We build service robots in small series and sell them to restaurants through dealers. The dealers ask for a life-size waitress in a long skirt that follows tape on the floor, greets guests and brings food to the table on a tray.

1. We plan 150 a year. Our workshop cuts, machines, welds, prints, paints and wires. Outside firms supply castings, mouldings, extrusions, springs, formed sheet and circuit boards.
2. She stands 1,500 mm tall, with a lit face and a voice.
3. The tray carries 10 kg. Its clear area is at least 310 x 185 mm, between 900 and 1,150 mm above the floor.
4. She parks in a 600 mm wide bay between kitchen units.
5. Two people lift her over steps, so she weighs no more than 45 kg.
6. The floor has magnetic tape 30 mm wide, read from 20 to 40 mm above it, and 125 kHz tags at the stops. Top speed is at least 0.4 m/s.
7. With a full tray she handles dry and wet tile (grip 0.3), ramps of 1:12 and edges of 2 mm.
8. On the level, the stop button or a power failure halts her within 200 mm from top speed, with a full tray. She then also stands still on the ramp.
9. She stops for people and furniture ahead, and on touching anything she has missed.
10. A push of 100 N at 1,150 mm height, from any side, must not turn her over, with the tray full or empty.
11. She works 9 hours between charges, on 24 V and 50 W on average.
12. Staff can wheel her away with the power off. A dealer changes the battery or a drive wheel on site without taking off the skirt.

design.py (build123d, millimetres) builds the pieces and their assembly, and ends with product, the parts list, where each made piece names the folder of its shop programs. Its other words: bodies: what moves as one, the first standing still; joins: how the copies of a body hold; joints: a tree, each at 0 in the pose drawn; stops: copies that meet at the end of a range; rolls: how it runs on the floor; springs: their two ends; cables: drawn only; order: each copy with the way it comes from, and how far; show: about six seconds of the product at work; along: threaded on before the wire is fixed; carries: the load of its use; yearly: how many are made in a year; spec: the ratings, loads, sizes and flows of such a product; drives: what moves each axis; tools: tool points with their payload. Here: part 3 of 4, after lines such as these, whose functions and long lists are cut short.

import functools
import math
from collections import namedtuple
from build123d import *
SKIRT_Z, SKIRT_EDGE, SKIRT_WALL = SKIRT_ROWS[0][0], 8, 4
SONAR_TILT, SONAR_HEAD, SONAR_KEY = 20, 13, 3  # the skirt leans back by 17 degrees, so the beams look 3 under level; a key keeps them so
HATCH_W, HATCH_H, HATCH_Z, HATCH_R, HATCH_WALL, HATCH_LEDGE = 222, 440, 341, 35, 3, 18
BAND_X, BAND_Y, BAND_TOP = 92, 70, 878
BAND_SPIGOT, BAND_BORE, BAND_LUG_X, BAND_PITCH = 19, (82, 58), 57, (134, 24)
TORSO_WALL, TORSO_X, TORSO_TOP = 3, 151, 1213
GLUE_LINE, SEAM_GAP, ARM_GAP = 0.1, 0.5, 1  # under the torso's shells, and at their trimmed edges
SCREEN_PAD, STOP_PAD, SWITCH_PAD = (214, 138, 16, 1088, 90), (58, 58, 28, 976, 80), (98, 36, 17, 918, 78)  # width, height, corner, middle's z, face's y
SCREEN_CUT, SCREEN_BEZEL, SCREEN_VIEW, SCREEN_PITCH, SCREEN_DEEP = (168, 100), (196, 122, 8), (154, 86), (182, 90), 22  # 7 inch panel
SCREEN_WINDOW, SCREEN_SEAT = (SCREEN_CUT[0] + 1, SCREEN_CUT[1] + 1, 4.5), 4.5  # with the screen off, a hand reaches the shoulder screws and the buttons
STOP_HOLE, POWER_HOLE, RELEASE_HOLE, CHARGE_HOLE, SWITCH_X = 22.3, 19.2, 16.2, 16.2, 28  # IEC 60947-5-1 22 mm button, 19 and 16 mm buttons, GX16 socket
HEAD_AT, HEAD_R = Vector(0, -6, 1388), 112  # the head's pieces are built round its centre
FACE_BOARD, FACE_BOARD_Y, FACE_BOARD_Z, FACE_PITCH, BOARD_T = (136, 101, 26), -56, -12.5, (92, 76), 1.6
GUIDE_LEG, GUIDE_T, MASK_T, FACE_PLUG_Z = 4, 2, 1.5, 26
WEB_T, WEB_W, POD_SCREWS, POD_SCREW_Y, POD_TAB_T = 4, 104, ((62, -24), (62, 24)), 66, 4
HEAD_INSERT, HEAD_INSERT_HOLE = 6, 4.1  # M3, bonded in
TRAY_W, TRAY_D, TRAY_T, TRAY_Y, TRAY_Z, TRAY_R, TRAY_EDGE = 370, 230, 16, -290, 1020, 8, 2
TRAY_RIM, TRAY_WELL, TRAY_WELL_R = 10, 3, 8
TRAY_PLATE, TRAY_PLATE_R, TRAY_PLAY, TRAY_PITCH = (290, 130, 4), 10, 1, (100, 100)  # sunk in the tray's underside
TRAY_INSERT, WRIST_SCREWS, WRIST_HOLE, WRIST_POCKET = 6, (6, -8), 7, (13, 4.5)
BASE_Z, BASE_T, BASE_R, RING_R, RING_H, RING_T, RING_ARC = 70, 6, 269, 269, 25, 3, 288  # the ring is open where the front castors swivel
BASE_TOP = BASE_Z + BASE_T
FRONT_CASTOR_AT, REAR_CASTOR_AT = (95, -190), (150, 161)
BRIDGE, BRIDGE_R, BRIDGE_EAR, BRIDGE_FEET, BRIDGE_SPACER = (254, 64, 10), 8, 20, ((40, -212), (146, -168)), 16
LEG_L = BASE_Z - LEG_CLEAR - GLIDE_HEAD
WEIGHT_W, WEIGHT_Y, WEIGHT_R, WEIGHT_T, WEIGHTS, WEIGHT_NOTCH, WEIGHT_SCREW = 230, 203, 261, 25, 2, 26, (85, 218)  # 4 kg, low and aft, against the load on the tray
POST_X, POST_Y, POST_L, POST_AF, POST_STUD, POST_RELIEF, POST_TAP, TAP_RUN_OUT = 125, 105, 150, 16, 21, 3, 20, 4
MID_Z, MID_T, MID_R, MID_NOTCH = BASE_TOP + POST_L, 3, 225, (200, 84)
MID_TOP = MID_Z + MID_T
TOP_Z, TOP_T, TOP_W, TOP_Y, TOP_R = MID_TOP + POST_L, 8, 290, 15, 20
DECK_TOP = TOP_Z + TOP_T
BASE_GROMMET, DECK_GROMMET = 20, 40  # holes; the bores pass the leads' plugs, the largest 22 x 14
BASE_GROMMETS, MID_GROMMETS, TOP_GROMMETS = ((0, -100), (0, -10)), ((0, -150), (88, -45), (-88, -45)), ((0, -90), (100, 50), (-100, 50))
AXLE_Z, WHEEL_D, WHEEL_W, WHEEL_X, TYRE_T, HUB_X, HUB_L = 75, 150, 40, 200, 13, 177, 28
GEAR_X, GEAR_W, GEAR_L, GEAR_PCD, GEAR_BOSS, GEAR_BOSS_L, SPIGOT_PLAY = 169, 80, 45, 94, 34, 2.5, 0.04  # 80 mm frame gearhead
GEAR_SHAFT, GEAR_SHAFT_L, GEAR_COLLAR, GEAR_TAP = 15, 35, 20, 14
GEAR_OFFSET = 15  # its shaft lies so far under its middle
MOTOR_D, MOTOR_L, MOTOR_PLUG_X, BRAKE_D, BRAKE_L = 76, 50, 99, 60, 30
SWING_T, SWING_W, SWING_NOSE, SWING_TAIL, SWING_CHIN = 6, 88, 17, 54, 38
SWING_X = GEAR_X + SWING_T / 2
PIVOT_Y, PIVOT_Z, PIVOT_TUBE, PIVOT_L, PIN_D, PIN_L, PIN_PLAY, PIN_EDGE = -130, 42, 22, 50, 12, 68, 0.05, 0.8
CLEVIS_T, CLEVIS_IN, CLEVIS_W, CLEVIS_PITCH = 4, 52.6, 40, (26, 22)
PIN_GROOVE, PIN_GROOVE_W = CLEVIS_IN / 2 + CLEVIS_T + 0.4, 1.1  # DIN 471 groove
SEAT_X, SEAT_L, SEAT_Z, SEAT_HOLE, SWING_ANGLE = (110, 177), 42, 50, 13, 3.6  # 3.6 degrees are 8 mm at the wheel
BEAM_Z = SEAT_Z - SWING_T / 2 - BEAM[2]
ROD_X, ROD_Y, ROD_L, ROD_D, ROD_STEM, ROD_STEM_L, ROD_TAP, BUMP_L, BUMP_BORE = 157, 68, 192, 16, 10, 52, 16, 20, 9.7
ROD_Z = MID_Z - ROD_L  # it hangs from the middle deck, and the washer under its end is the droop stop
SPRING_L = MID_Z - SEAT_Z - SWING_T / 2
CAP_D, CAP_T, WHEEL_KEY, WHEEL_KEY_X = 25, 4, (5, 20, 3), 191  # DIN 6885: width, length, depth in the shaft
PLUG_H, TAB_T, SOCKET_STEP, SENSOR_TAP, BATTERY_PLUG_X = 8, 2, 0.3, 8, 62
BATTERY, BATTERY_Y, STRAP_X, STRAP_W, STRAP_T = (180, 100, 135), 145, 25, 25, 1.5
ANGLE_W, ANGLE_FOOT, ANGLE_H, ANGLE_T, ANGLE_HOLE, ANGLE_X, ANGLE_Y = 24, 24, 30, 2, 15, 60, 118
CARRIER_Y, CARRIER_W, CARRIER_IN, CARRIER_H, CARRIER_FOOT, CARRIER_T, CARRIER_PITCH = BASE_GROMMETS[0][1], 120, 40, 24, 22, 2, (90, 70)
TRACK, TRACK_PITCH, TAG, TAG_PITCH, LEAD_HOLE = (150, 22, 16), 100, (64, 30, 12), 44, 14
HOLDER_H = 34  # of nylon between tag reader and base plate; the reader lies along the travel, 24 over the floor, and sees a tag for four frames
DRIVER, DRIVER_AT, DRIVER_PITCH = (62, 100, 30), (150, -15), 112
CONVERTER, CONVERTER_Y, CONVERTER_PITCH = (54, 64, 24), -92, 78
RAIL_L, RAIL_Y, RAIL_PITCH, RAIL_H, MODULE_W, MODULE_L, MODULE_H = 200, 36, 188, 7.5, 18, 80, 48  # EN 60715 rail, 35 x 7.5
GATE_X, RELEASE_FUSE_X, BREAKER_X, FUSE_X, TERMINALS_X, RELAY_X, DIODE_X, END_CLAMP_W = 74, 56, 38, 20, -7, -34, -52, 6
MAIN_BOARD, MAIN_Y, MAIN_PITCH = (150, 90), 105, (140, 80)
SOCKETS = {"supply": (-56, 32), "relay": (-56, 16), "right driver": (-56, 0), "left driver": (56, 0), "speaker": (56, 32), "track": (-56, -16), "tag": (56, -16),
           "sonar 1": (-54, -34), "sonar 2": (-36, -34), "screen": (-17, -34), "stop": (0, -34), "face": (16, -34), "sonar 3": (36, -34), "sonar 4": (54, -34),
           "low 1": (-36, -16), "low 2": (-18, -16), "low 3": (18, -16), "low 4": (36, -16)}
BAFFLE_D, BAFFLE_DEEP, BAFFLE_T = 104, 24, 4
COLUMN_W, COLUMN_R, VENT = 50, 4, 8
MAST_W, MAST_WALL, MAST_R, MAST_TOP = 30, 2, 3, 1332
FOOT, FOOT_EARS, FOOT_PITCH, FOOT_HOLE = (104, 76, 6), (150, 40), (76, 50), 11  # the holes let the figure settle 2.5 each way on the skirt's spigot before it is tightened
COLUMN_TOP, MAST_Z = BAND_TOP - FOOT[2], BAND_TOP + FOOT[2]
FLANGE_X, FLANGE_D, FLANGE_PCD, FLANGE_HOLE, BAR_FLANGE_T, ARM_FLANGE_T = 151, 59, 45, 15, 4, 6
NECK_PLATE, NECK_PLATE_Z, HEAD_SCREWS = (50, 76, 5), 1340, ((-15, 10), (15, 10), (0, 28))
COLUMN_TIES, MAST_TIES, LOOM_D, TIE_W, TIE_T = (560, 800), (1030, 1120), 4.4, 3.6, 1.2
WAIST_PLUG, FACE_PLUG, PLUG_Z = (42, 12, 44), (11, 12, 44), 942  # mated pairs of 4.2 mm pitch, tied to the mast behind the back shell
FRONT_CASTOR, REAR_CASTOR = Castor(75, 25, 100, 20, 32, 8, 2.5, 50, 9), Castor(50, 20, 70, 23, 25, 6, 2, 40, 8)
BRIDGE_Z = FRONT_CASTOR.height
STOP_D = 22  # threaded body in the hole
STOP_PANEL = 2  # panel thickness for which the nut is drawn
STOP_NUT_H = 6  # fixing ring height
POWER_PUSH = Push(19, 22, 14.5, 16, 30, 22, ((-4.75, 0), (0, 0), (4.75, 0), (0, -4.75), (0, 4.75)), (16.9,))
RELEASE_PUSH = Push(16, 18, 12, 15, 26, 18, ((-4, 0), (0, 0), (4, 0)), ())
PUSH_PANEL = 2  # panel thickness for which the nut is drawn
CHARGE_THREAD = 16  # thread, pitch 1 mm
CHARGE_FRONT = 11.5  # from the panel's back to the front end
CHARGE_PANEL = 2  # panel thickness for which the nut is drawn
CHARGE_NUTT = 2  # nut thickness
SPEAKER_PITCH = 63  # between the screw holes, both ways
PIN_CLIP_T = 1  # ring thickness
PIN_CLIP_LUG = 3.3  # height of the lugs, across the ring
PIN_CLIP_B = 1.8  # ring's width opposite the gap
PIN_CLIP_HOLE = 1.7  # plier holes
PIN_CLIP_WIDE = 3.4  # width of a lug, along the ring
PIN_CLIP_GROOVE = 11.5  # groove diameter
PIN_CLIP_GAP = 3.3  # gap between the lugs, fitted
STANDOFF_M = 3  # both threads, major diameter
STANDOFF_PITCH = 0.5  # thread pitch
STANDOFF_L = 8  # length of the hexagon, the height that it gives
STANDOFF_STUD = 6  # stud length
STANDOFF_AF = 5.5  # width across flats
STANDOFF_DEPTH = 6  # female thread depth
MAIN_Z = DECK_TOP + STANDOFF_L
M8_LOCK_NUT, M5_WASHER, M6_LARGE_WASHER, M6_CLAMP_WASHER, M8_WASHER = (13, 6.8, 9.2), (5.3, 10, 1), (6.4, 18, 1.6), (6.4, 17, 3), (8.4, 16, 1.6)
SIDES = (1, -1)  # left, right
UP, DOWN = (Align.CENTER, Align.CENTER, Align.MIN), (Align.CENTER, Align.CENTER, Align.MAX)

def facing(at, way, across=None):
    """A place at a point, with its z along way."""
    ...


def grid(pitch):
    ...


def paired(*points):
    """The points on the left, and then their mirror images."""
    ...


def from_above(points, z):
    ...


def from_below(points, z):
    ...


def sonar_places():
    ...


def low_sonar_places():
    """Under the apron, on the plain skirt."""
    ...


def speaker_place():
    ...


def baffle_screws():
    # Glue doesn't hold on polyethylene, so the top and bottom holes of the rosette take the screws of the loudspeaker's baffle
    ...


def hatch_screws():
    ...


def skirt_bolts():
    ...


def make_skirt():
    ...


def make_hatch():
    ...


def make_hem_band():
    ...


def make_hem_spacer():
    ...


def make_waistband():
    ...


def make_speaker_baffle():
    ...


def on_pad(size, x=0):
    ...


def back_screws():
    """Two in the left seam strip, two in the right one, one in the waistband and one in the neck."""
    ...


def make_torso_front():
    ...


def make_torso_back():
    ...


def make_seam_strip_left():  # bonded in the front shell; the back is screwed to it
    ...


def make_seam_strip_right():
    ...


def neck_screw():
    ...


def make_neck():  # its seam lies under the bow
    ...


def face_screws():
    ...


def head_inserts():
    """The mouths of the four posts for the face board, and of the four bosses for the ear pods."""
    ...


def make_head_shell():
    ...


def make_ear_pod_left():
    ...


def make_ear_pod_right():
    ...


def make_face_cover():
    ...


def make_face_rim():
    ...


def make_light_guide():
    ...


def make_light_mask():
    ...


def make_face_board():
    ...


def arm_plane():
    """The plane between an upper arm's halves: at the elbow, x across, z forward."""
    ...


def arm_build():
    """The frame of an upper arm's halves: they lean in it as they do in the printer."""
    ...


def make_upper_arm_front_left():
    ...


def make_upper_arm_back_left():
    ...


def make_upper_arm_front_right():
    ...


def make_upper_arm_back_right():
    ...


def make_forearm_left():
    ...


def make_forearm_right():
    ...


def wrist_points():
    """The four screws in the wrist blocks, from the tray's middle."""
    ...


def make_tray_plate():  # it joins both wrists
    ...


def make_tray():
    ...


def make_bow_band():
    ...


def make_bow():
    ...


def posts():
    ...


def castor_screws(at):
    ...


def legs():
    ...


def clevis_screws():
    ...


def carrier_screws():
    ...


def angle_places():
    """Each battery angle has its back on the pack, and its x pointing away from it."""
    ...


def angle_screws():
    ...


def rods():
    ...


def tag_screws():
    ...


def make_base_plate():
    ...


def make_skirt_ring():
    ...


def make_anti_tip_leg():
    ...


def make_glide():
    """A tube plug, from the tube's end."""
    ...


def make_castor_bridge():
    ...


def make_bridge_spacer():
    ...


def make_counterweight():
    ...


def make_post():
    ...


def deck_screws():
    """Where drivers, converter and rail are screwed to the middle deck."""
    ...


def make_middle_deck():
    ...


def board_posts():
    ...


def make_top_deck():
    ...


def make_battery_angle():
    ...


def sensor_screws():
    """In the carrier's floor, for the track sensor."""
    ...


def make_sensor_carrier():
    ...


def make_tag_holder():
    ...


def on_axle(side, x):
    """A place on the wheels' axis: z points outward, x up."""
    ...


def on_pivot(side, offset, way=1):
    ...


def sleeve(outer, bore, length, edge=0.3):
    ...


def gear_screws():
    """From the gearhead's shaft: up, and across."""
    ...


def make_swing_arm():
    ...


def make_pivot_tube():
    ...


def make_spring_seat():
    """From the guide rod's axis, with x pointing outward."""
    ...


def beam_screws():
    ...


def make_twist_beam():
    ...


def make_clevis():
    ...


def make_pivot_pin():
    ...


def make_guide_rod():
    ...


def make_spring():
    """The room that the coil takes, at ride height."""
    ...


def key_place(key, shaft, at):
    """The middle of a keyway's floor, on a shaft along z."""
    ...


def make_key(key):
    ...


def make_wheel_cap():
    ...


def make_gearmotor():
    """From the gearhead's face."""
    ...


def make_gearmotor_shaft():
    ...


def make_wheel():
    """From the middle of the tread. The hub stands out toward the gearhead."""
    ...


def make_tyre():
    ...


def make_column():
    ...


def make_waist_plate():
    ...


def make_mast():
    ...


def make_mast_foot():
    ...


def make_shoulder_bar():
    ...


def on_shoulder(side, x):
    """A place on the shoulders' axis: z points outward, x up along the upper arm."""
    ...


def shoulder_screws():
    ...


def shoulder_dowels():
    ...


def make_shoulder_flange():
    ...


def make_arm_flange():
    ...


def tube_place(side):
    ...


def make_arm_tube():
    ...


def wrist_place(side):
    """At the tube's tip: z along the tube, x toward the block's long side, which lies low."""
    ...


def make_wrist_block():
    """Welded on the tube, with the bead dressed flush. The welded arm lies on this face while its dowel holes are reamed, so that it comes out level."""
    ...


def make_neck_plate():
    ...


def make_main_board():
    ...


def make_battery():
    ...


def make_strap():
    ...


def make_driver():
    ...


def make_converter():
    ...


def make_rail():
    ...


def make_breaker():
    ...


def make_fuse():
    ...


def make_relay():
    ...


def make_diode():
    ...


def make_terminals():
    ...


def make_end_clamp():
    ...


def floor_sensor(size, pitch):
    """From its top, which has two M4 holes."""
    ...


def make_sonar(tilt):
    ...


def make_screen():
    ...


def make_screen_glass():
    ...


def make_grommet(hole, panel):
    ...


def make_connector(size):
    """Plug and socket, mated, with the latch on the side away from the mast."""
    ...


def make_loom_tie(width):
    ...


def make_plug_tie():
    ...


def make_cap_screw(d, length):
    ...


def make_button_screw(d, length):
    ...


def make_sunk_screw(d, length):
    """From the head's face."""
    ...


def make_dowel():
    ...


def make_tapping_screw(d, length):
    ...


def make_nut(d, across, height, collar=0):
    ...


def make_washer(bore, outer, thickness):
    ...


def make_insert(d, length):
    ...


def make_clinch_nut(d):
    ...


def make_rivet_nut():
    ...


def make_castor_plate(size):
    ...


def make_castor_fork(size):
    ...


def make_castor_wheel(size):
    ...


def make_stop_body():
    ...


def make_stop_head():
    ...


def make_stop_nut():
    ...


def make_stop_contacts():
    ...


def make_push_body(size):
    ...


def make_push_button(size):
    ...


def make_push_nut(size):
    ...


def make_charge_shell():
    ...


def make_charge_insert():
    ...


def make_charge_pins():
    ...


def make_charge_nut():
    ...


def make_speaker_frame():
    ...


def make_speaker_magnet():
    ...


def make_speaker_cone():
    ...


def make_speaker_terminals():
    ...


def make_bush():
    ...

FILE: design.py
def make_pin_clip():
    inner = PIN_CLIP_GROOVE / 2  # it sits on the groove's floor
    across = PIN_CLIP_GAP / 2 + PIN_CLIP_WIDE / 2  # from the middle to a plier hole
    with BuildPart() as ring:
        with BuildSketch() as flat:
            with Locations((0, 0.2 * PIN_CLIP_B)):
                Circle(inner + 0.8 * PIN_CLIP_B)  # off centre: the ring thins towards its lugs
            with Locations((-across, -0.6 * inner), (across, -0.6 * inner)):
                Rectangle(PIN_CLIP_WIDE, inner + PIN_CLIP_LUG, align=(Align.CENTER, Align.MAX))
            Circle(inner + PIN_CLIP_LUG, mode=Mode.INTERSECT)
            Circle(inner, mode=Mode.SUBTRACT)
            Rectangle(PIN_CLIP_GAP, inner + 2 * PIN_CLIP_LUG, align=(Align.CENTER, Align.MAX), mode=Mode.SUBTRACT)
            fillet(flat.vertices(), 0.15 * PIN_CLIP_B)
            down = math.sqrt((inner + PIN_CLIP_LUG - PIN_CLIP_HOLE) ** 2 - across**2)
            with Locations((-across, -down), (across, -down)):
                Circle(PIN_CLIP_HOLE / 2, mode=Mode.SUBTRACT)  # for the pliers
        extrude(amount=PIN_CLIP_T)
    return ring.part


def make_standoff():
    with BuildPart() as standoff:
        Cylinder(0.59 * STANDOFF_AF, STANDOFF_L, align=UP)
        chamfer(standoff.edges().filter_by(GeomType.CIRCLE), 0.08 * STANDOFF_AF)  # turned ends, which cut the hexagon's corners
        with BuildSketch():
            RegularPolygon(STANDOFF_AF / 2, 6, major_radius=False, rotation=30)
        extrude(amount=STANDOFF_L, mode=Mode.INTERSECT)
        with Locations((0, 0, STANDOFF_L)):
            Cylinder(STANDOFF_M / 2, STANDOFF_DEPTH, align=DOWN, mode=Mode.SUBTRACT)  # female thread, at its major diameter
        Cylinder(STANDOFF_M / 2 - 0.65 * STANDOFF_PITCH, 1.5 * STANDOFF_PITCH, align=DOWN)  # undercut
        with Locations((0, 0, -1.5 * STANDOFF_PITCH)):
            Cylinder(STANDOFF_M / 2, STANDOFF_STUD - 1.5 * STANDOFF_PITCH, align=DOWN)  # stud
        chamfer(standoff.edges().group_by(Axis.Z)[0], 0.6 * STANDOFF_PITCH)
    return standoff.part


# ---------------------------------------------------------------- Assembly
HEAD = Pos(HEAD_AT)
FORWARD = Rot(90, 0, 0)  # turns z to the front
GUIDE_FRONT = FACE_BOARD_Y - BOARD_T - GUIDE_LEG - GUIDE_T
RAIL_TOP = MID_TOP + RAIL_H
LOOM_Y = (MAST_W + LOOM_D) / 2  # of the leads on the mast's back
PLUS_X, ZERO_X = TERMINALS_X + MODULE_W / 2, TERMINALS_X - MODULE_W / 2  # the terminals' two columns
SPEAKER = speaker_place() * Pos(0, 0, -BAFFLE_DEEP - 2)
STOP, POWER, RELEASE, CHARGE = on_pad(STOP_PAD), on_pad(SWITCH_PAD, SWITCH_X), on_pad(SWITCH_PAD), on_pad(SWITCH_PAD, -SWITCH_X) * Pos(0, 0, -TORSO_WALL)


def both(x):
    """Places on the wheels' axis, the left one first."""
    return [on_axle(side, x) for side in SIDES]


def copies_at(places, piece):
    return [place * piece for place in places]


if __name__ == "__main__":
    fore, aft = ([place * Rot(0, 0, -90) for place in from_above(paired(at), z)] for at, z in ((FRONT_CASTOR_AT, BRIDGE_Z), (REAR_CASTOR_AT, BASE_Z)))
    on_web = [Pos(x, -MAST_W / 2 - NECK_PLATE[2] - WEB_T, NECK_PLATE_Z + z) * FORWARD for x, z in HEAD_SCREWS]

    tag, on_tray = Pos(*BASE_GROMMETS[1], BASE_Z - HOLDER_H) * Rot(0, 0, 90), Pos(0, TRAY_Y, TRAY_Z)
    assembly = Compound(children=[
        Pos(0, 0, BASE_Z) * make_base_plate(),  # Base plate-1
        Pos(0, 0, BASE_Z - RING_H) * Rot(0, 0, 90 - RING_ARC / 2) * make_skirt_ring(),  # Skirt ring-1
        *copies_at(from_above(legs(), BASE_Z - LEG_L), make_anti_tip_leg()),  # Anti-tip leg
        *copies_at(from_below(legs(), BASE_Z - LEG_L), make_glide()),  # Glide
        *copies_at([Pos(0, 0, BASE_Z - (k + 1) * WEIGHT_T) for k in range(WEIGHTS)], make_counterweight()),  # Counterweight
        *copies_at(from_below(paired(WEIGHT_SCREW), BASE_Z - WEIGHTS * WEIGHT_T), make_sunk_screw(6, 60)),  # Weight screw
        *copies_at(aft, make_castor_plate(REAR_CASTOR)),  # Castor plate
        *copies_at(aft, make_castor_fork(REAR_CASTOR)),  # Castor fork
        *copies_at(aft, make_castor_wheel(REAR_CASTOR)),  # Castor wheel
        *copies_at(from_below(castor_screws(REAR_CASTOR_AT), BASE_Z - REAR_CASTOR.sheet), make_cap_screw(6, 8)),  # Castor screw
        *copies_at(from_above(paired(*BRIDGE_FEET), BASE_TOP), make_bridge_spacer()),  # Bridge spacer
        Pos(0, 0, BRIDGE_Z) * make_castor_bridge(),  # Castor bridge-1
        *copies_at(from_above(paired(*BRIDGE_FEET), BRIDGE_Z + BRIDGE[2]), make_cap_screw(6, 40)),  # Bridge screw
        *copies_at(fore, make_castor_plate(FRONT_CASTOR)),  # Front castor plate
        *copies_at(fore, make_castor_fork(FRONT_CASTOR)),  # Front castor fork
        *copies_at(fore, make_castor_wheel(FRONT_CASTOR)),  # Front castor wheel
        *copies_at(from_below(castor_screws(FRONT_CASTOR_AT), BRIDGE_Z - FRONT_CASTOR.sheet), make_cap_screw(6, 12)),  # Front castor screw
        *copies_at(from_below([(side * SWING_X, PIVOT_Y) for side in SIDES], BASE_Z), make_clevis()),  # Clevis
        *copies_at(from_below(clevis_screws(), BASE_Z - CLEVIS_T), make_cap_screw(6, 10)),  # Clevis screw
        *copies_at([on_pivot(side, 0) for side in SIDES], make_pivot_pin()),  # Pivot pin
        *copies_at([on_pivot(side, way * (PIN_GROOVE + 0.05), way) for side in SIDES for way in SIDES], make_pin_clip()),  # Pin circlip
        *copies_at([facing((side * SWING_X - SWING_T / 2, 0, AXLE_Z), (1, 0, 0), (0, 1, 0)) for side in SIDES], make_swing_arm()),  # Swing arm
        *copies_at([on_pivot(side, -PIVOT_L / 2) for side in SIDES], make_pivot_tube()),  # Pivot tube
        *copies_at([on_pivot(side, way * PIVOT_L / 2, way) for side in SIDES for way in SIDES], make_bush()),  # Pivot bush
        *copies_at([facing((side * ROD_X, ROD_Y, SEAT_Z - side * SWING_T / 2), (0, 0, side), (side, 0, 0)) for side in SIDES], make_spring_seat()),  # Spring seat
        Pos(0, ROD_Y, BEAM_Z) * make_twist_beam(),  # Twist beam-1
        *copies_at([Pos(0, ROD_Y) * screw for screw in from_below(beam_screws(), BEAM_Z)], make_cap_screw(6, 10)),  # Beam screw
        *copies_at(both(GEAR_X), make_gearmotor()),  # Gearmotor
        *copies_at(both(GEAR_X), make_gearmotor_shaft()),  # Gearmotor shaft
        *copies_at([place * screw for place in both(GEAR_X - GEAR_L) for screw in from_below(gear_screws(), 0)], make_cap_screw(5, 50)),  # Gearmotor screw
        *copies_at([place * key_place(WHEEL_KEY, GEAR_SHAFT, 0) for place in both(WHEEL_KEY_X)], make_key(WHEEL_KEY)),  # Wheel key
        *copies_at(both(WHEEL_X), make_wheel()),  # Wheel
        *copies_at(both(WHEEL_X), make_tyre()),  # Tyre
        *copies_at(both(HUB_X + HUB_L), make_wheel_cap()),  # Wheel cap
        *copies_at(both(HUB_X + HUB_L + CAP_T), make_cap_screw(5, 16)),  # Wheel screw
        *copies_at(from_above(rods(), ROD_Z), make_guide_rod()),  # Guide rod
        *copies_at(from_above(rods(), ROD_Z + ROD_STEM_L - BUMP_L), sleeve(ROD_D, BUMP_BORE, BUMP_L, 0)),  # Buffer
        *copies_at(from_above(rods(), MID_Z - SPRING_L), make_spring()),  # Spring
        *copies_at(from_below(rods(), ROD_Z), make_washer(*M6_LARGE_WASHER)),  # Droop washer
        *copies_at(from_below(rods(), ROD_Z - M6_LARGE_WASHER[2]) + from_above(rods(), MID_TOP), make_cap_screw(6, 16)),  # Rod screw
        Pos(0, CARRIER_Y, BASE_Z - CARRIER_H) * make_sensor_carrier(),  # Sensor carrier-1
        Pos(*BASE_GROMMETS[0], BASE_Z - CARRIER_H) * floor_sensor(TRACK, TRACK_PITCH),  # Track sensor-1
        tag * make_tag_holder(),  # Tag holder-1
        tag * floor_sensor(TAG, TAG_PITCH),  # Tag reader-1
        *copies_at(from_above(tag_screws(), BASE_TOP), make_cap_screw(4, 45)),  # Tag screw
        *copies_at(from_above([(x, CARRIER_Y + y) for x, y in sensor_screws()], BASE_Z - CARRIER_H + CARRIER_T), make_cap_screw(4, 8)),  # Sensor screw
        *copies_at(from_below(carrier_screws(), BASE_Z - CARRIER_T), make_cap_screw(5, 8)),  # Carrier screw
        *copies_at(angle_places(), make_battery_angle()),  # Battery angle
        *copies_at(from_above(angle_screws(), BASE_TOP + ANGLE_T), make_washer(*M5_WASHER)),  # Angle washer
        *copies_at(from_above(angle_screws(), BASE_TOP + ANGLE_T + M5_WASHER[2]), make_cap_screw(5, 8)),  # Angle screw
        Pos(0, BATTERY_Y, BASE_TOP) * make_battery(),  # Battery-1
        *copies_at([Pos(side * STRAP_X, BATTERY_Y, BASE_Z + (BATTERY[2] + BASE_T) / 2) for side in SIDES], make_strap()),  # Battery strap
        *copies_at(from_above(posts(), BASE_TOP) + from_above(posts(), MID_TOP), make_post()),  # Post
        *copies_at(from_below(posts(), BASE_Z), make_cap_screw(8, 20)),  # Post screw
        *copies_at(from_above(posts(), DECK_TOP), make_washer(*M8_WASHER)),  # Post washer
        *copies_at(from_above(posts(), DECK_TOP + M8_WASHER[2]), make_nut(8, *M8_LOCK_NUT)),  # Post nut
        Pos(0, 0, MID_Z) * make_middle_deck(),  # Middle deck-1
        *copies_at(from_below(deck_screws(), MID_Z), make_clinch_nut(4)),  # Deck nut
        *copies_at(from_above(deck_screws()[:6], MID_TOP + TAB_T) + from_above(deck_screws()[6:], MID_TOP + 1), make_cap_screw(4, 8)),  # Deck screw
        *copies_at([Pos(side * DRIVER_AT[0], DRIVER_AT[1], MID_TOP) for side in SIDES], make_driver()),  # Motor driver
        Pos(0, CONVERTER_Y, MID_TOP) * Rot(0, 0, 90) * make_converter(),  # Converter-1
        Pos(0, RAIL_Y, MID_TOP) * make_rail(),  # Rail-1
        Pos(BREAKER_X, RAIL_Y, RAIL_TOP) * make_breaker(),  # Breaker-1
        Pos(FUSE_X, RAIL_Y, RAIL_TOP) * make_fuse(),  # Fuse-1
        Pos(TERMINALS_X, RAIL_Y, RAIL_TOP) * make_terminals(),  # Terminals-1
        Pos(RELAY_X, RAIL_Y, RAIL_TOP) * make_relay(),  # Relay-1
        Pos(DIODE_X, RAIL_Y, RAIL_TOP) * make_diode(),  # Charge diode-1
        Pos(RELEASE_FUSE_X, RAIL_Y, RAIL_TOP) * make_fuse(),  # Release fuse-1
        Pos(GATE_X, RAIL_Y, RAIL_TOP) * make_diode(),  # Diode gate-1
        *copies_at([Pos(x + side * (MODULE_W + END_CLAMP_W) / 2, RAIL_Y, RAIL_TOP) for side, x in zip(SIDES, (GATE_X, DIODE_X))], make_end_clamp()),  # End clamp
        *copies_at(from_above(MID_GROMMETS, MID_Z), make_grommet(DECK_GROMMET, MID_T)),  # Thin grommet
        *copies_at(from_above(BASE_GROMMETS, BASE_Z), make_grommet(BASE_GROMMET, BASE_T)),  # Thick grommet
        *copies_at(from_above(TOP_GROMMETS, TOP_Z), make_grommet(DECK_GROMMET, TOP_T)),  # Top grommet
        Pos(0, 0, TOP_Z) * make_top_deck(),  # Top deck-1
        Pos(0, 0, DECK_TOP) * make_column(),  # Column-1
        Pos(0, 0, COLUMN_TOP) * make_waist_plate(),  # Waist plate-1
        *copies_at(from_above(board_posts(), DECK_TOP), make_standoff()),  # Standoff
        Pos(0, MAIN_Y, MAIN_Z) * make_main_board(),  # Main board-1
        *copies_at(from_above(board_posts(), MAIN_Z + BOARD_T), make_cap_screw(3, 6)),  # Board screw
        make_hem_band(),  # Hem band-1
        *copies_at(from_above(skirt_bolts(), BASE_TOP), make_hem_spacer()),  # Hem spacer
        make_skirt(),  # Skirt-1
        *copies_at(from_below(skirt_bolts(), SKIRT_Z), make_rivet_nut()),  # Rivet nut
        *copies_at(from_below(skirt_bolts(), BASE_Z), make_cap_screw(6, 25)),  # Skirt screw
        *copies_at(sonar_places(), make_sonar(SONAR_TILT)),  # Ultrasonic sensor
        *copies_at(low_sonar_places(), make_sonar(0)),  # Low sensor
        speaker_place() * make_speaker_baffle(),  # Speaker baffle-1
        *copies_at(baffle_screws(), make_tapping_screw(3.5, 13)),  # Baffle screw
        SPEAKER * make_speaker_frame(),  # Speaker frame-1
        SPEAKER * make_speaker_magnet(),  # Speaker magnet-1
        SPEAKER * make_speaker_cone(),  # Speaker cone-1
        SPEAKER * make_speaker_terminals(),  # Speaker terminals-1
        *copies_at([SPEAKER * screw for screw in from_below(grid((SPEAKER_PITCH, SPEAKER_PITCH)), 0)], make_tapping_screw(3.5, 9.5)),  # Speaker screw
        make_hatch(),  # Hatch-1
        *copies_at([place * Pos(0, 0, -HATCH_WALL - 0.1) for place in hatch_screws()], make_insert(4, 4)),  # Hatch insert
        *copies_at(hatch_screws(), make_button_screw(4, 8)),  # Hatch screw
        make_waistband(),  # Waistband-1
        *copies_at(from_above(grid(BAND_PITCH), BAND_TOP), make_insert(4, 6)),  # Waist insert
        *copies_at(from_above(grid(BAND_PITCH), MAST_Z), make_button_screw(4, 12)),  # Waist screw
        Pos(0, 0, BAND_TOP) * make_mast_foot(),  # Mast foot-1
        *copies_at(from_above(grid(FOOT_PITCH), MAST_Z), make_washer(*M6_CLAMP_WASHER)),  # Foot washer
        *copies_at(from_above(grid(FOOT_PITCH), MAST_Z + M6_CLAMP_WASHER[2]), make_cap_screw(6, 16)),  # Foot screw
        Pos(0, 0, MAST_Z) * make_mast(),  # Mast-1
        *copies_at([Pos(0, 0, z) for z in MAST_TIES], make_loom_tie(MAST_W)),  # Cable tie
        *copies_at([Pos(0, 0, z) for z in COLUMN_TIES], make_loom_tie(COLUMN_W)),  # Column tie
        Pos(0, MAST_W / 2, PLUG_Z) * make_connector(WAIST_PLUG),  # Waist connector-1
        Pos(MAST_W / 2, 0, PLUG_Z) * Rot(0, 0, -90) * make_connector(FACE_PLUG),  # Face connector-1
        Pos(0, 0, PLUG_Z - TIE_W) * make_plug_tie(),  # Plug tie-1
        *copies_at([on_shoulder(side, MAST_W / 2) for side in SIDES], make_shoulder_bar()),  # Shoulder bar
        *copies_at([on_shoulder(side, FLANGE_X) for side in SIDES], make_shoulder_flange()),  # Shoulder flange
        Pos(0, -MAST_W / 2, NECK_PLATE_Z) * FORWARD * make_neck_plate(),  # Neck plate-1
        *copies_at([on_shoulder(side, FLANGE_X + BAR_FLANGE_T) for side in SIDES], make_arm_flange()),  # Arm flange
        *copies_at([tube_place(side) for side in SIDES], make_arm_tube()),  # Arm tube
        *copies_at([wrist_place(side) for side in SIDES], make_wrist_block()),  # Wrist block
        *copies_at([on_shoulder(side, FLANGE_X) * pin for side in SIDES for pin in from_above(shoulder_dowels(), 0)], make_dowel()),  # Shoulder dowel
        *copies_at([on_shoulder(side, FLANGE_X) * screw for side in SIDES for screw in from_below(shoulder_screws(), 0)], make_cap_screw(6, 10)),  # Shoulder screw
        arm_build() * make_upper_arm_front_left(),  # Upper arm front left-1
        arm_build() * make_upper_arm_back_left(),  # Upper arm back left-1
        arm_build() * make_upper_arm_front_right(),  # Upper arm front right-1
        arm_build() * make_upper_arm_back_right(),  # Upper arm back right-1
        make_forearm_left(),  # Forearm left-1
        make_forearm_right(),  # Forearm right-1
        on_tray * make_tray_plate(),  # Tray plate-1
        *copies_at([on_tray * place for place in from_above(wrist_points(), TRAY_PLATE[2])], make_washer(*M5_WASHER)),  # Wrist washer
        *copies_at([on_tray * place for place in from_above(wrist_points(), TRAY_PLATE[2] + M5_WASHER[2])], make_button_screw(5, 12)),  # Wrist screw
        on_tray * make_tray(),  # Tray-1
        *copies_at([on_tray * place for place in from_below(grid(TRAY_PITCH), TRAY_PLATE[2])], make_insert(4, TRAY_INSERT)),  # Tray insert
        *copies_at([on_tray * place for place in from_below(grid(TRAY_PITCH), 0)], make_button_screw(4, 10)),  # Tray screw
        make_torso_front(),  # Torso front-1
        make_seam_strip_left(),  # Seam strip left-1
        make_seam_strip_right(),  # Seam strip right-1
        make_torso_back(),  # Torso back-1
        *copies_at([place * Pos(0, 0, -TORSO_WALL - 2 * GLUE_LINE) for place in back_screws()], make_insert(4, 4)),  # Back insert
        *copies_at([place * Pos(0, 0, GLUE_LINE) for place in back_screws()], make_button_screw(4, 8)),  # Back screw
        on_pad(SCREEN_PAD) * make_screen(),  # Touch screen-1
        on_pad(SCREEN_PAD) * make_screen_glass(),  # Screen glass-1
        *copies_at([on_pad(SCREEN_PAD) * place for place in from_above(grid(SCREEN_PITCH), 0)], make_insert(3, 3)),  # Screen insert
        *copies_at([on_pad(SCREEN_PAD) * place for place in from_above(grid(SCREEN_PITCH), SCREEN_SEAT)], make_cap_screw(3, 8)),  # Screen screw
        STOP * make_stop_body(),  # Stop button body-1
        STOP * make_stop_head(),  # Stop button head-1
        STOP * Pos(0, 0, STOP_PANEL - TORSO_WALL) * make_stop_nut(),  # Stop button nut-1
        STOP * make_stop_contacts(),  # Stop button contacts-1
        POWER * make_push_body(POWER_PUSH),  # Power switch-1
        POWER * make_push_button(POWER_PUSH),  # Power button-1
        POWER * Pos(0, 0, PUSH_PANEL - TORSO_WALL) * make_push_nut(POWER_PUSH),  # Power switch nut-1
        RELEASE * make_push_body(RELEASE_PUSH),  # Release switch-1
        RELEASE * make_push_button(RELEASE_PUSH),  # Release button-1
        RELEASE * Pos(0, 0, PUSH_PANEL - TORSO_WALL) * make_push_nut(RELEASE_PUSH),  # Release switch nut-1
        CHARGE * make_charge_shell(),  # Charge socket-1
        CHARGE * make_charge_insert(),  # Charge socket insert-1
        CHARGE * make_charge_pins(),  # Charge socket pins-1
        CHARGE * Pos(0, 0, TORSO_WALL - CHARGE_PANEL) * make_charge_nut(),  # Charge socket nut-1
        make_neck(),  # Neck-1
        neck_screw() * make_button_screw(4, 8),  # Neck screw-1
        make_bow_band(),  # Bow band-1
        make_bow(),  # Bow-1
        HEAD * make_head_shell(),  # Head shell-1
        *copies_at([HEAD * place for place in head_inserts()], make_insert(3, HEAD_INSERT)),  # Head insert
        *copies_at(on_web, make_washer(*M5_WASHER)),  # Head washer
        *copies_at([place * Pos(0, 0, M5_WASHER[2]) for place in on_web], make_cap_screw(5, 10)),  # Head screw
        HEAD * make_ear_pod_left(),  # Ear pod left-1
        HEAD * make_ear_pod_right(),  # Ear pod right-1
        *copies_at([HEAD * Pos(side * x, POD_SCREW_Y - POD_TAB_T, z) * FORWARD for side in SIDES for x, z in POD_SCREWS], make_cap_screw(3, 10)),  # Pod screw
        HEAD * Pos(0, FACE_BOARD_Y, 0) * FORWARD * make_face_board(),  # Face board-1
        HEAD * make_light_guide(),  # Light guide-1
        HEAD * Pos(0, GUIDE_FRONT, 0) * FORWARD * make_light_mask(),  # Light mask-1
        *copies_at([HEAD * Pos(x, GUIDE_FRONT - MASK_T, z) * FORWARD for x, z in face_screws()], make_cap_screw(3, 16)),  # Face screw
        HEAD * make_face_cover(),  # Face cover-1
        HEAD * make_face_rim(),  # Face rim-1
    ])


# ---------------------------------------------------------------- Product
def made(name, material, finish, *threads):
    return {name: {"folder": name.lower().replace(" ", "_").replace("-", "_"), "material": material, "finish": finish, **({"threads": list(threads)} if threads else {})}}


def thread(d, start, end, male=False, pitch=None):
    return {"male": male, "d": d, "pitch": pitch or {3: 0.5, 4: 0.7, 5: 0.8, 6: 1, 8: 1.25}[d], "from": list(start), "to": list(end)}


def axial(d, start, end, male=False, pitch=None):
    return thread(d, (0, 0, start), (0, 0, end), male, pitch)


def unit(bought, *parts):
    """The pieces of one bought unit: name, material, finish, grams, and its threads."""
    return {name: {"bought": bought, "material": material, "finish": finish, "grams": grams, **({"threads": threads} if threads else {})} for name, material, finish, grams, *threads in parts}


def soft(pieces):
    return {name: {**piece, "flexible": True} for name, piece in pieces.items()}


def each(name, count, first=1):
    return [f"{name}-{n}" for n in range(first, first + count)]


def put(names, way=None, travel=None, **more):
    return {"put": [names] if isinstance(names, str) else names, **({"from": list(way), "travel": travel} if way else {}), **more}


def normal(place, sign=1):
    return tuple(Plane(place).z_dir * sign)


def one_by_one(name, places, travel, sign=1):
    return [put(f"{name}-{n}", normal(place, sign), travel) for n, place in enumerate(places, 1)]


TRAY_MIDDLE = [0, TRAY_Y, TRAY_Z + TRAY_T - TRAY_WELL]
ABOVE, BELOW, FRONT, BACK = (0, 0, 1), (0, 0, -1), (0, -1, 0), (0, 1, 0)
RAIL_MODULES = ["Breaker-1", "Fuse-1", "Terminals-1", "Relay-1", "Charge diode-1", "Release fuse-1", "Diode gate-1", *each("End clamp", 2)]
HANDS = ((1, 1, "left"), (2, -1, "right"))  # number of the copies, side, name
CASTORS = [(name, k, size, x, y) for name, size, at in (("Front castor", FRONT_CASTOR, FRONT_CASTOR_AT), ("Castor", REAR_CASTOR, REAR_CASTOR_AT)) for k, (x, y) in enumerate(paired(at), 1)]
LEGS = len(legs())
STEEL, SHEET, WHITE, BLUE, POWDER = "mild steel S235", "aluminium 5052-H32", "white paint", "#2436d2 paint", "dark grey paint"


def swing_copies(n):
    return [f"{name}-{n}" for name in ("Swing arm", "Pivot tube", "Spring seat", "Gearmotor")] + each("Pivot bush", 2, 2 * n - 1) + each("Gearmotor screw", 4, 4 * n - 3)


def wheel_copies(n):
    return [f"{name}-{n}" for name in ("Gearmotor shaft", "Wheel key", "Wheel", "Tyre", "Wheel cap", "Wheel screw")]


def drive_joins(n):
    pair = (2 * n - 1, 2 * n)
    return [[f"Pivot tube-{n}", f"Swing arm-{n}", "weld"], [f"Spring seat-{n}", f"Swing arm-{n}", "weld"], [f"Buffer-{n}", f"Guide rod-{n}", "press"],
            *([f"Pivot bush-{k}", f"Pivot tube-{n}", "press"] for k in pair), *([f"Pin circlip-{k}", f"Pivot pin-{n}", "snap"] for k in pair)]


def drive_order(n, side, hand):
    out, inward, first, second = (side, 0, 0), (-side, 0, 0), 2 * n - 1, 2 * n
    return [{"group": f"{hand} rod", "steps": [put(f"Guide rod-{n}"), put(f"Buffer-{n}", BELOW, 60)]}, put(f"@{hand} rod", BELOW, 200), put(f"Rod screw-{n + 2}", ABOVE, 20), put(f"Spring-{n}", BELOW, 200),
            {"group": f"{hand} drive", "steps": [
                put(f"Swing arm-{n}"), put(f"Pivot tube-{n}", out, 35), put(f"Spring seat-{n}", BACK, 20), put(f"Pivot bush-{first}", (1, 0, 0), 20), put(f"Pivot bush-{second}", (-1, 0, 0), 20),
                put([f"Gearmotor-{n}", f"Gearmotor shaft-{n}"], inward, 60), put(each("Gearmotor screw", 4, 4 * n - 3), inward, 60),
                put(f"Wheel key-{n}", ABOVE, 65), put([f"Wheel-{n}", f"Tyre-{n}"], out, 30), put(f"Wheel cap-{n}", out, 20), put(f"Wheel screw-{n}", out, 30)]},
            put(f"@{hand} drive", BELOW, 150), put(f"Pivot pin-{n}", inward, 70), put(f"Pin circlip-{first}", (1, 0, 0), 6), put(f"Pin circlip-{second}", (-1, 0, 0), 6),
            put(f"Droop washer-{n}", BELOW, 30), put(f"Rod screw-{n}", BELOW, 30)]


def castor_order(name, travel):
    """The screws come in past the axle bolt."""
    return [*(put([f"{name} {part}-{n}" for part in ("plate", "fork", "wheel")], BELOW, travel) for n in (1, 2)),
            *(put([f"{name} screw-{4 * n + k}" for n in (0, 1) for k in pair], path=[[0, 0, -12], [6.5 * side, 0, 0], [0, 0, -travel]]) for side, pair in zip(SIDES, ((1, 2), (3, 4))))]


def arm_joins(n, hand):
    front, back, forearm, tube = f"Upper arm front {hand}-1", f"Upper arm back {hand}-1", f"Forearm {hand}-1", f"Arm tube-{n}"
    return [[f"Shoulder bar-{n}", "Mast-1", "weld"], [f"Shoulder flange-{n}", f"Shoulder bar-{n}", "weld"], [tube, f"Arm flange-{n}", "weld"], [f"Wrist block-{n}", tube, "weld"],
            *([dowel, f"Arm flange-{n}", "press"] for dowel in each("Shoulder dowel", 2, 2 * n - 1)), [back, tube, "glue"], [front, back, "glue"], [forearm, tube, "glue"], [forearm, front, "glue"]]


def arm_order(n, side, hand):
    ahead, along = arm_plane().z_dir, Plane(wrist_place(side)).z_dir
    return [{"group": f"{hand} arm", "steps": [put(f"Arm tube-{n}"), put(f"Arm flange-{n}", (-side, 0, 0), 10), put(f"Wrist block-{n}", tuple(along), 10),
                                               put(each("Shoulder dowel", 2, 2 * n - 1), (-side, 0, 0), 10), put(f"Upper arm back {hand}-1", tuple(-ahead), 60),
                                               put(f"Upper arm front {hand}-1", path=[list(ahead * 12), list(along * 320)]), put(f"Forearm {hand}-1", tuple(along), 320)]},
            put(f"@{hand} arm", (side, 0, 0), 100), put(each("Shoulder screw", 3, 3 * n - 2), (-side, 0, 0), 15)]


def lead(d, *corners, end_on="frame", finish="black rubber"):
    """A cable from corner to corner, with bends of four diameters where there is room for them."""
    points = [Vector(p) for p in corners]
    ways = [(b - a).normalized() for a, b in zip(points, points[1:])]
    wanted = [0, *(4 * d * math.tan(math.radians(a.get_angle(b)) / 2) for a, b in zip(ways, ways[1:])), 0]
    room = [min(1, (b - a).length / (u + v)) for a, b, u, v in zip(points, points[1:], wanted, wanted[1:])]
    through = [(points[0], ways[0])]
    for k in range(1, len(points) - 1):
        cut = wanted[k] * min(room[k - 1], room[k])
        through += [(points[k] - ways[k - 1] * cut, ways[k - 1]), (points[k] + ways[k] * cut, ways[k])]
    through = [now for now, following in zip(through, [*through[1:], (points[-1],)]) if (following[0] - now[0]).length > 1]
    return {"d": d, "finish": finish, "through": [*(["frame", list(p), list(way)] for p, way in through), [end_on, list(points[-1]), list(ways[-1])]]}


def to_board(socket, height):
    """The last two corners of a cable that comes down on a socket of the main board."""
    x, y = SOCKETS[socket]
    return (x, MAIN_Y + y, height), (x, MAIN_Y + y, MAIN_Z + BOARD_T)


def at_module(x, end, out=0, up=18):
    """A terminal in the front (-1) or back (1) end of a module on the rail."""
    return x, RAIL_Y + end * (MODULE_L / 2 + out), RAIL_TOP + up


def at_driver(side, socket, z=MID_TOP + DRIVER[2] + PLUG_H):
    return side * DRIVER_AT[0], DRIVER_AT[1] + socket * DRIVER[1] * SOCKET_STEP, z


def at_converter(socket, z=MID_TOP + CONVERTER[2] + PLUG_H):
    return socket * CONVERTER[1] * SOCKET_STEP, CONVERTER_Y, z


def at_battery(side, z=BASE_TOP + BATTERY[2] + PLUG_H, pole=0):
    return side * BATTERY_PLUG_X, BATTERY_Y - 3.6 * pole, z


def link(x0, x1, end, out=14):
    return lead(3, at_module(x0, end), at_module(x0, end, out), at_module(x1, end, out), at_module(x1, end), finish="red rubber")


def driver_lead(side, x, pole):
    """24 V (1) or 0 V (-1), from the module at x to a driver."""
    up, out, top, (u, v, w) = 13 + 5 * pole, 22 - 4 * pole, 315 + 5 * pole, at_driver(side, 0)
    start, rise = at_module(x + 3 * side, -1, 0, up), at_module(x + 3 * side, -1, out, up)
    return lead(3, start, rise, (*rise[:2], top), (u + 4 * side * pole, v, top), (u + 4 * side * pole, v, w), finish="red rubber" if pole > 0 else "black rubber")


def through_top(side, offset, low, high):
    """Up through a side grommet of the top deck, beside the other cables in it."""
    x, y = TOP_GROMMETS[1]
    return (side * x + offset[0], y + offset[1], low), (side * x + offset[0], y + offset[1], high)


def point(place, x, y, z):
    return (place * Pos(x, y, z)).position

def motor_lead(side, hand):
    x, y = side * MID_GROMMETS[1][0], MID_GROMMETS[1][1]
    plug = (side * MOTOR_PLUG_X, 0)
    return lead(6, at_driver(side, -1), at_driver(side, -1, 305), (x, y, 305), (x, y, 190), (side * 70, 40, 205), (*plug, 170), (*plug, AXLE_Z + GEAR_OFFSET + MOTOR_D / 2 + PLUG_H), end_on=f"{hand} swing")


def brake_leads(side, hand):
    """From a driver's brake output to the diode gate, and from there to the brake, with a loop for the swing."""
    gate, (u, v, w), (x, y), coil = GATE_X + 5 * side, at_driver(side, -1), MID_GROMMETS[1], (side * (GEAR_X - GEAR_L - MOTOR_L - BRAKE_L / 2), 0)
    rise, start, down = at_module(gate, -1, 26), at_module(gate, -1, 0, 8), (side * (x - 9), y)
    across = [(gate, y, start[2])] if side < 0 else []
    return [lead(3, (u - 7 * side, v, w), (u - 7 * side, v, 285), (*rise[:2], 285), rise, at_module(gate, -1)),
            lead(3, start, *across, (*down, start[2]), (*down, 180), (side * 40, 35, 190), (*coil, 155), (*coil, AXLE_Z + GEAR_OFFSET + BRAKE_D / 2), end_on=f"{hand} swing")]


def floor_lead(side, socket, y, z):
    (_, middle), (_, top) = MID_GROMMETS[0], TOP_GROMMETS[0]
    across = [(0, y, 120), (side * 3, middle, 180), (side * 3, middle, 290), (side * 3, top, 340), (side * 3, top, 412), (side * 70, -40, 412), (side * 70, 50, 412)]
    return lead(4, (0, y, z), *across, *to_board(socket, 412))


def at_waist(lane, end, out=0):
    """A lead's place in the upper (1) or lower (-1) end of the waist connector; lane 3 is the face's own connector."""
    x, y = ((MAST_W + FACE_PLUG[1]) / 2, 0) if lane == 3 else (7 * lane + 3.5, (MAST_W + WAIST_PLUG[1]) / 2)
    return x, y, PLUG_Z + end * (WAIST_PLUG[2] / 2 + out)


def down_the_column(lane, bottom):
    """From the connectors, behind the mast's foot and the waist plate, and down the column's back."""
    x, past, y = 7 * lane, FOOT[1] / 2 + 8, (COLUMN_W + LOOM_D) / 2
    return at_waist(lane, -1), at_waist(lane, -1, 14), (x, past, MAST_Z + 10), (x, past, COLUMN_TOP - 10), (x, y, COLUMN_TOP - 50), (x, y, bottom)


product = {
    "name": "Waitress robot",
    "yearly": 150,
    "pieces": {
        **made("Base plate", STEEL, POWDER), **made("Skirt ring", STEEL, POWDER), **made("Anti-tip leg", STEEL, POWDER), **made("Counterweight", STEEL, POWDER), **made("Clevis", STEEL, "zinc steel"),
        **made("Castor bridge", "aluminium 6061-T6", "aluminium"), **made("Bridge spacer", "aluminium 6061-T6", "aluminium"), **made("Twist beam", "structural steel S355", "zinc steel"), **made("Hem spacer", STEEL, "zinc steel"),
        **made("Swing arm", STEEL, "zinc steel"), **made("Pivot tube", STEEL, "zinc steel"), **made("Spring seat", STEEL, "zinc steel"), **made("Wheel cap", STEEL, "zinc steel"),
        **made("Pivot pin", "stainless steel 303", "stainless steel"), **made("Guide rod", "free-cutting steel 11SMnPb30", "zinc steel"), **made("Spring", "spring steel", "spring steel"),
        **made("Post", "aluminium 6061-T6", "aluminium", axial(8, 0, POST_TAP), axial(8, POST_L + POST_RELIEF, POST_L + POST_STUD, True)),
        **made("Middle deck", SHEET, "aluminium"), **made("Sensor carrier", SHEET, "aluminium"), **made("Battery angle", SHEET, "aluminium"), **made("Tag holder", "PA12", "black plastic"),
        **made("Top deck", "aluminium 6061-T6", POWDER), **made("Column", "aluminium 6061-T6", POWDER), **made("Waist plate", "aluminium 6061-T6", POWDER),
        **made("Mast", STEEL, POWDER), **made("Mast foot", STEEL, POWDER), **made("Shoulder bar", STEEL, POWDER), **made("Shoulder flange", STEEL, POWDER), **made("Neck plate", STEEL, POWDER),
        **made("Arm tube", STEEL, "zinc steel"), **made("Arm flange", STEEL, "zinc steel"), **made("Wrist block", STEEL, "zinc steel"), **made("Tray plate", SHEET, "aluminium"),
        **made("Main board", "FR4", "green"), **made("Face board", "FR4", "black"),
        **made("Skirt", "HDPE", "white plastic"), **made("Hem band", "ABS", "white plastic"), **made("Hatch", "ABS", WHITE), **made("Speaker baffle", "PA12", "black plastic"), **made("Waistband", "ABS", BLUE),
        **made("Torso front", "ABS", BLUE), **made("Torso back", "ABS", BLUE), **made("Neck", "PA12", WHITE), **made("Tray", "ABS", "white plastic"),
        **made("Seam strip left", "PA12", "black plastic"), **made("Seam strip right", "PA12", "black plastic"),
        **made("Upper arm front left", "resin", WHITE), **made("Upper arm back left", "resin", WHITE), **made("Forearm left", "resin", WHITE),
        **made("Upper arm front right", "resin", WHITE), **made("Upper arm back right", "resin", WHITE), **made("Forearm right", "resin", WHITE),
        **made("Head shell", "resin", BLUE), **made("Ear pod left", "resin", WHITE), **made("Ear pod right", "resin", WHITE),
        **made("Face cover", "acrylic", "#1040ff plastic"), **made("Face rim", "resin", BLUE), **made("Light guide", "resin", "#c8f0ff plastic"), **made("Light mask", "ABS", "black plastic"),
        **unit("brushless DC gear motor 24 V 60 W, 80 mm frame, 50:1, 60 rpm, 7 N m, shaft 15, with Hall signals and a spring-applied brake 24 V 0.05 N m",
               ("Gearmotor", "steel and aluminium", "grey paint", 2200), ("Gearmotor shaft", "steel C45", "bright steel", 100, axial(5, GEAR_SHAFT_L, GEAR_SHAFT_L - GEAR_TAP))),
        **unit("keyed drive wheel 150 x 40, polyurethane on aluminium, bore 15, keyway 5", ("Wheel", "aluminium", "aluminium", 390), ("Tyre", "polyurethane rubber", "black rubber", 260)),
        **unit("swivel castor, top plate 60 x 60, 50 x 20 rubber, 40 kg", ("Castor plate", "zinc steel", "zinc steel", 86), ("Castor fork", "zinc steel", "zinc steel", 93), ("Castor wheel", "rubber", "black rubber", 33)),
        **unit("short-trail swivel castor, top plate 60 x 60, 75 x 25 rubber, 60 kg",
               ("Front castor plate", "zinc steel", "zinc steel", 115), ("Front castor fork", "zinc steel", "zinc steel", 185), ("Front castor wheel", "rubber", "black rubber", 87)),
        **soft(unit("tube end plug or cap, plug for tube dia. 16 x 1-2", ("Glide", "polyethylene", "black plastic", 1))),
        **unit("flanged plain bush 12 x 14 x 12, flange 20, plastic", ("Pivot bush", "filled pa6 with solid lubricant", "dark grey plastic", 0.94)),
        **unit("shaft circlip DIN 471 12 x 1, groove 11.5 x 1.1", ("Pin circlip", "spring steel", "blackened spring steel", 0.5)),
        **unit("parallel key DIN6885 A 5 x 5 x 20, steel C45", ("Wheel key", "steel C45", "bright steel", 3.7)),
        **unit("hollow rubber buffer 16 x 20, for a 10 mm rod", ("Buffer", "rubber", "black rubber", 3)),
        **unit("lithium battery pack 24 V 25 Ah with protection board, thermistor, and fused load and charge sockets, 180 x 100 x 135", ("Battery", "lithium cells in a plastic case", "dark blue plastic", 4000)),
        **unit("hook-and-loop strap 25 x 560", ("Battery strap", "fabric", "black fabric", 12)),
        **unit("brushless motor driver 24 V 10 A with Hall inputs, electric brake, enable input, current monitor, overload alarm and an output for the holding brake", ("Motor driver", "aluminium", "black aluminium", 260)),
        **unit("DC-DC converter 24 V to 12 V 5 A with remote on/off", ("Converter", "aluminium", "aluminium", 150)),
        **unit("top-hat rail EN 60715 35 x 7.5, 200 long", ("Rail", "galvanised steel", "zinc steel", 68)),
        **unit("DC circuit breaker 60 V 16 A for a 35 mm rail", ("Breaker", "pa6", "light grey plastic", 110)),
        **unit("fuse holder for a 35 mm rail with a 10 x 38 fuse, 12 A", ("Fuse", "pa6", "light grey plastic", 60)),
        **unit("fuse holder for a 35 mm rail with a 10 x 38 fuse, 2 A", ("Release fuse", "pa6", "light grey plastic", 60)),
        **unit("diode gate module 60 V 1 A, two pairs with common cathodes, with through terminals, for a 35 mm rail", ("Diode gate", "pa6", "grey plastic", 50)),
        **unit("distribution terminals 24 V and 0 V, 32 A, for a 35 mm rail", ("Terminals", "pa6", "grey plastic", 80)),
        **unit("end clamp for a 35 mm rail, 6 wide", ("End clamp", "pa6", "grey plastic", 12)),
        **unit("power relay 30 V DC 25 A, coil 12 V 1.6 W, for a 35 mm rail", ("Relay", "pa6", "light grey plastic", 100)),
        **unit("blocking diode module 60 V 10 A, Schottky, with 0 V terminals, for a 35 mm rail", ("Charge diode", "pa6", "grey plastic", 70)),
        **unit("magnetic track sensor, 16 Hall points, 12 V 0.5 W", ("Track sensor", "aluminium", "black aluminium", 110, *(thread(4, (side * TRACK_PITCH / 2, 0, 0), (side * TRACK_PITCH / 2, 0, -SENSOR_TAP)) for side in SIDES))),
        **unit("RFID tag reader 125 kHz, 12 V 0.6 W", ("Tag reader", "ABS", "black plastic", 35, *(thread(4, (side * TAG_PITCH / 2, 0, 0), (side * TAG_PITCH / 2, 0, -SENSOR_TAP)) for side in SIDES))),
        **unit("ultrasonic distance sensor for a keyed 18.5 hole, head tilted 20 degrees, beam 60 degrees, 5 V, 1.5 m", ("Ultrasonic sensor", "ABS", "black plastic", 12)),
        **unit("ultrasonic distance sensor for a keyed 18.5 hole, straight head, beam 60 degrees, 5 V, 1.5 m", ("Low sensor", "ABS", "black plastic", 12)),
        **unit("full-range loudspeaker 78 x 78 x 34, 8 ohm, 10 W", ("Speaker frame", "zinc steel", "zinc steel", 112), ("Speaker magnet", "hard ferrite", "black ferrite", 62),
               ("Speaker cone", "paper", "black paper", 3), ("Speaker terminals", "tinned brass on fibre board", "tin", 0.5)),
        **unit("serial touch screen 7 inch 800 x 480 in a flanged panel case, 12 V 4 W", ("Touch screen", "ABS", "dark grey plastic", 380), ("Screen glass", "glass", "black plastic", 50)),
        **unit("emergency stop button 22 mm, 40 mm head, twist release, 2 NC", ("Stop button body", "pa6", "black plastic", 14, axial(STOP_D, -13, -0.5, True, 1.5)), ("Stop button head", "pa6", "red plastic", 14),
               ("Stop button nut", "pa6", "grey plastic", 4, axial(STOP_D, -STOP_PANEL - STOP_NUT_H, -STOP_PANEL, False, 1.5)), ("Stop button contacts", "pa6", "grey plastic", 28)),
        **unit("panel push button 19 mm, latching, flush, 5 A, lit 12 V", ("Power switch", "stainless steel 304", "stainless steel", 21.6, axial(POWER_PUSH.barrel, 0, -POWER_PUSH.thread, True, 1)),
               ("Power button", "stainless steel 304", "stainless steel", 3.6), ("Power switch nut", "nickel brass", "nickel", 4.2, axial(POWER_PUSH.barrel, -PUSH_PANEL, -PUSH_PANEL - 3, False, 1))),
        **unit("panel push button 16 mm, momentary, flush, 3 A", ("Release switch", "stainless steel 304", "stainless steel", 13.7, axial(RELEASE_PUSH.barrel, 0, -RELEASE_PUSH.thread, True, 1)),
               ("Release button", "stainless steel 304", "stainless steel", 2.3), ("Release switch nut", "nickel brass", "nickel", 2.4, axial(RELEASE_PUSH.barrel, -PUSH_PANEL, -PUSH_PANEL - 3, False, 1))),
        **unit("GX aviation connector, 16 mm panel socket, 3 pins, 125 V, 7 A", ("Charge socket", "zinc alloy, nickel plated", "nickel", 9.6, axial(CHARGE_THREAD, 0, CHARGE_FRONT, True, 1)),
               ("Charge socket insert", "phenolic", "black plastic", 1.2), ("Charge socket pins", "brass, silver plated", "brass", 1.4),
               ("Charge socket nut", "brass, nickel plated", "nickel", 1.4, axial(CHARGE_THREAD, CHARGE_PANEL, CHARGE_PANEL + CHARGE_NUTT, False, 1))),
        **unit("male-female hexagon standoff M3 x 8 + 6, 5.5 across flats, brass", ("Standoff", "brass", "brass", 1.8, axial(3, -0.75, -STANDOFF_STUD, True), axial(3, STANDOFF_L, STANDOFF_L - STANDOFF_DEPTH))),
        **unit("blind rivet nut M6, flat head, sheet 3-5.5, steel", ("Rivet nut", "zinc steel", "zinc steel", 4.7, axial(6, -10, -16.5))),
        **soft(unit("rubber cable grommet, hole 40, bore 34, 3 mm panel", ("Thin grommet", "rubber", "black rubber", 4))),
        **soft(unit("rubber cable grommet, hole 40, bore 34, 8 mm panel", ("Top grommet", "rubber", "black rubber", 6))),
        **soft(unit("rubber cable grommet, hole 20, bore 14, 6 mm panel", ("Thick grommet", "rubber", "black rubber", 2.6))),
        **soft(unit("cable tie 3.6 x 200, nylon, 180 N", ("Cable tie", "pa66", "natural white nylon", 1))),
        **soft(unit("cable tie 3.6 x 250, nylon, 180 N", ("Plug tie", "pa66", "natural white nylon", 1.2))),
        **soft(unit("cable tie 3.6 x 300, nylon, 180 N", ("Column tie", "pa66", "natural white nylon", 1.4))),
        **unit("keyed wire-to-wire plug and socket, 4.2 mm pitch, 18 poles, 9 A", ("Waist connector", "pa66", "natural white nylon", 14)),
        **unit("keyed wire-to-wire plug and socket, 4.2 mm pitch, 4 poles, 9 A", ("Face connector", "pa66", "natural white nylon", 4)),
        **unit("clamping washer DIN 6340 M6, 17 x 3, hardened", ("Foot washer", "hardened steel", "blackened steel", 4.6)),
        **unit("large washer ISO7093 M6, 18 x 1.6, zinc steel", ("Droop washer", "zinc steel", "zinc steel", 2.8)),
        **unit("knurled brass insert M3 x 6, for bonding", ("Head insert", "brass", "brass", 0.3, axial(3, 0, -HEAD_INSERT))),
        **unit("neck bow of cloth", ("Bow", "fabric", "#30303a fabric", 12), ("Bow band", "fabric", "#30303a fabric", 3)),
        **{name: {"bought": standard} for name, standard in {
            "Front castor screw": "ISO4762 M6x12", "Bridge screw": "ISO4762 M6x40", "Weight screw": "ISO10642 M6x60", "Beam screw": "ISO4762 M6x10", "Angle washer": "ISO7089 M5",
            "Castor screw": "ISO4762 M6x8", "Clevis screw": "ISO4762 M6x10", "Gearmotor screw": "ISO4762 M5x50", "Wheel screw": "ISO4762 M5x16", "Rod screw": "ISO4762 M6x16",
            "Sensor screw": "ISO4762 M4x8", "Tag screw": "ISO4762 M4x45", "Carrier screw": "ISO4762 M5x8", "Angle screw": "ISO4762 M5x8", "Post screw": "ISO4762 M8x20", "Post washer": "ISO7089 M8",
            "Post nut": "ISO7040 M8", "Deck nut": "CLINCH M4", "Deck screw": "ISO4762 M4x8", "Foot screw": "ISO4762 M6x16", "Board screw": "ISO4762 M3x6", "Skirt screw": "ISO4762 M6x25",
            "Speaker screw": "TAPPING 3.5x9.5", "Baffle screw": "TAPPING 3.5x13", "Hatch insert": "INSERT M4x4", "Hatch screw": "ISO7380 M4x8", "Waist insert": "INSERT M4x6", "Waist screw": "ISO7380 M4x12",
            "Shoulder screw": "ISO4762 M6x10", "Shoulder dowel": "ISO2338 5x10", "Wrist washer": "ISO7089 M5", "Wrist screw": "ISO7380 M5x12", "Tray insert": "INSERT M4x6", "Tray screw": "ISO7380 M4x10",
            "Back insert": "INSERT M4x4", "Back screw": "ISO7380 M4x8", "Neck screw": "ISO7380 M4x8", "Screen insert": "INSERT M3x3", "Screen screw": "ISO4762 M3x8",
            "Head washer": "ISO7089 M5", "Head screw": "ISO4762 M5x10", "Pod screw": "ISO4762 M3x10", "Face screw": "ISO4762 M3x16"}.items()},
    },
    "bodies": {
        "frame": ["Base plate-1"],
        "left swing": [*swing_copies(1), "Twist beam-1", *each("Beam screw", 2)],
        "right swing": [*swing_copies(2), *each("Beam screw", 2, 3)],
        **{f"{hand} wheel": wheel_copies(n) for n, _, hand in HANDS},
        **{f"castor {part} {n}": [f"{name} {part}-{k}"] for n, (name, k, *_) in enumerate(CASTORS, 1) for part in ("fork", "wheel")},
        "stop head": ["Stop button head-1"],
        "power button": ["Power button-1"],
        "release button": ["Release button-1"],
    },
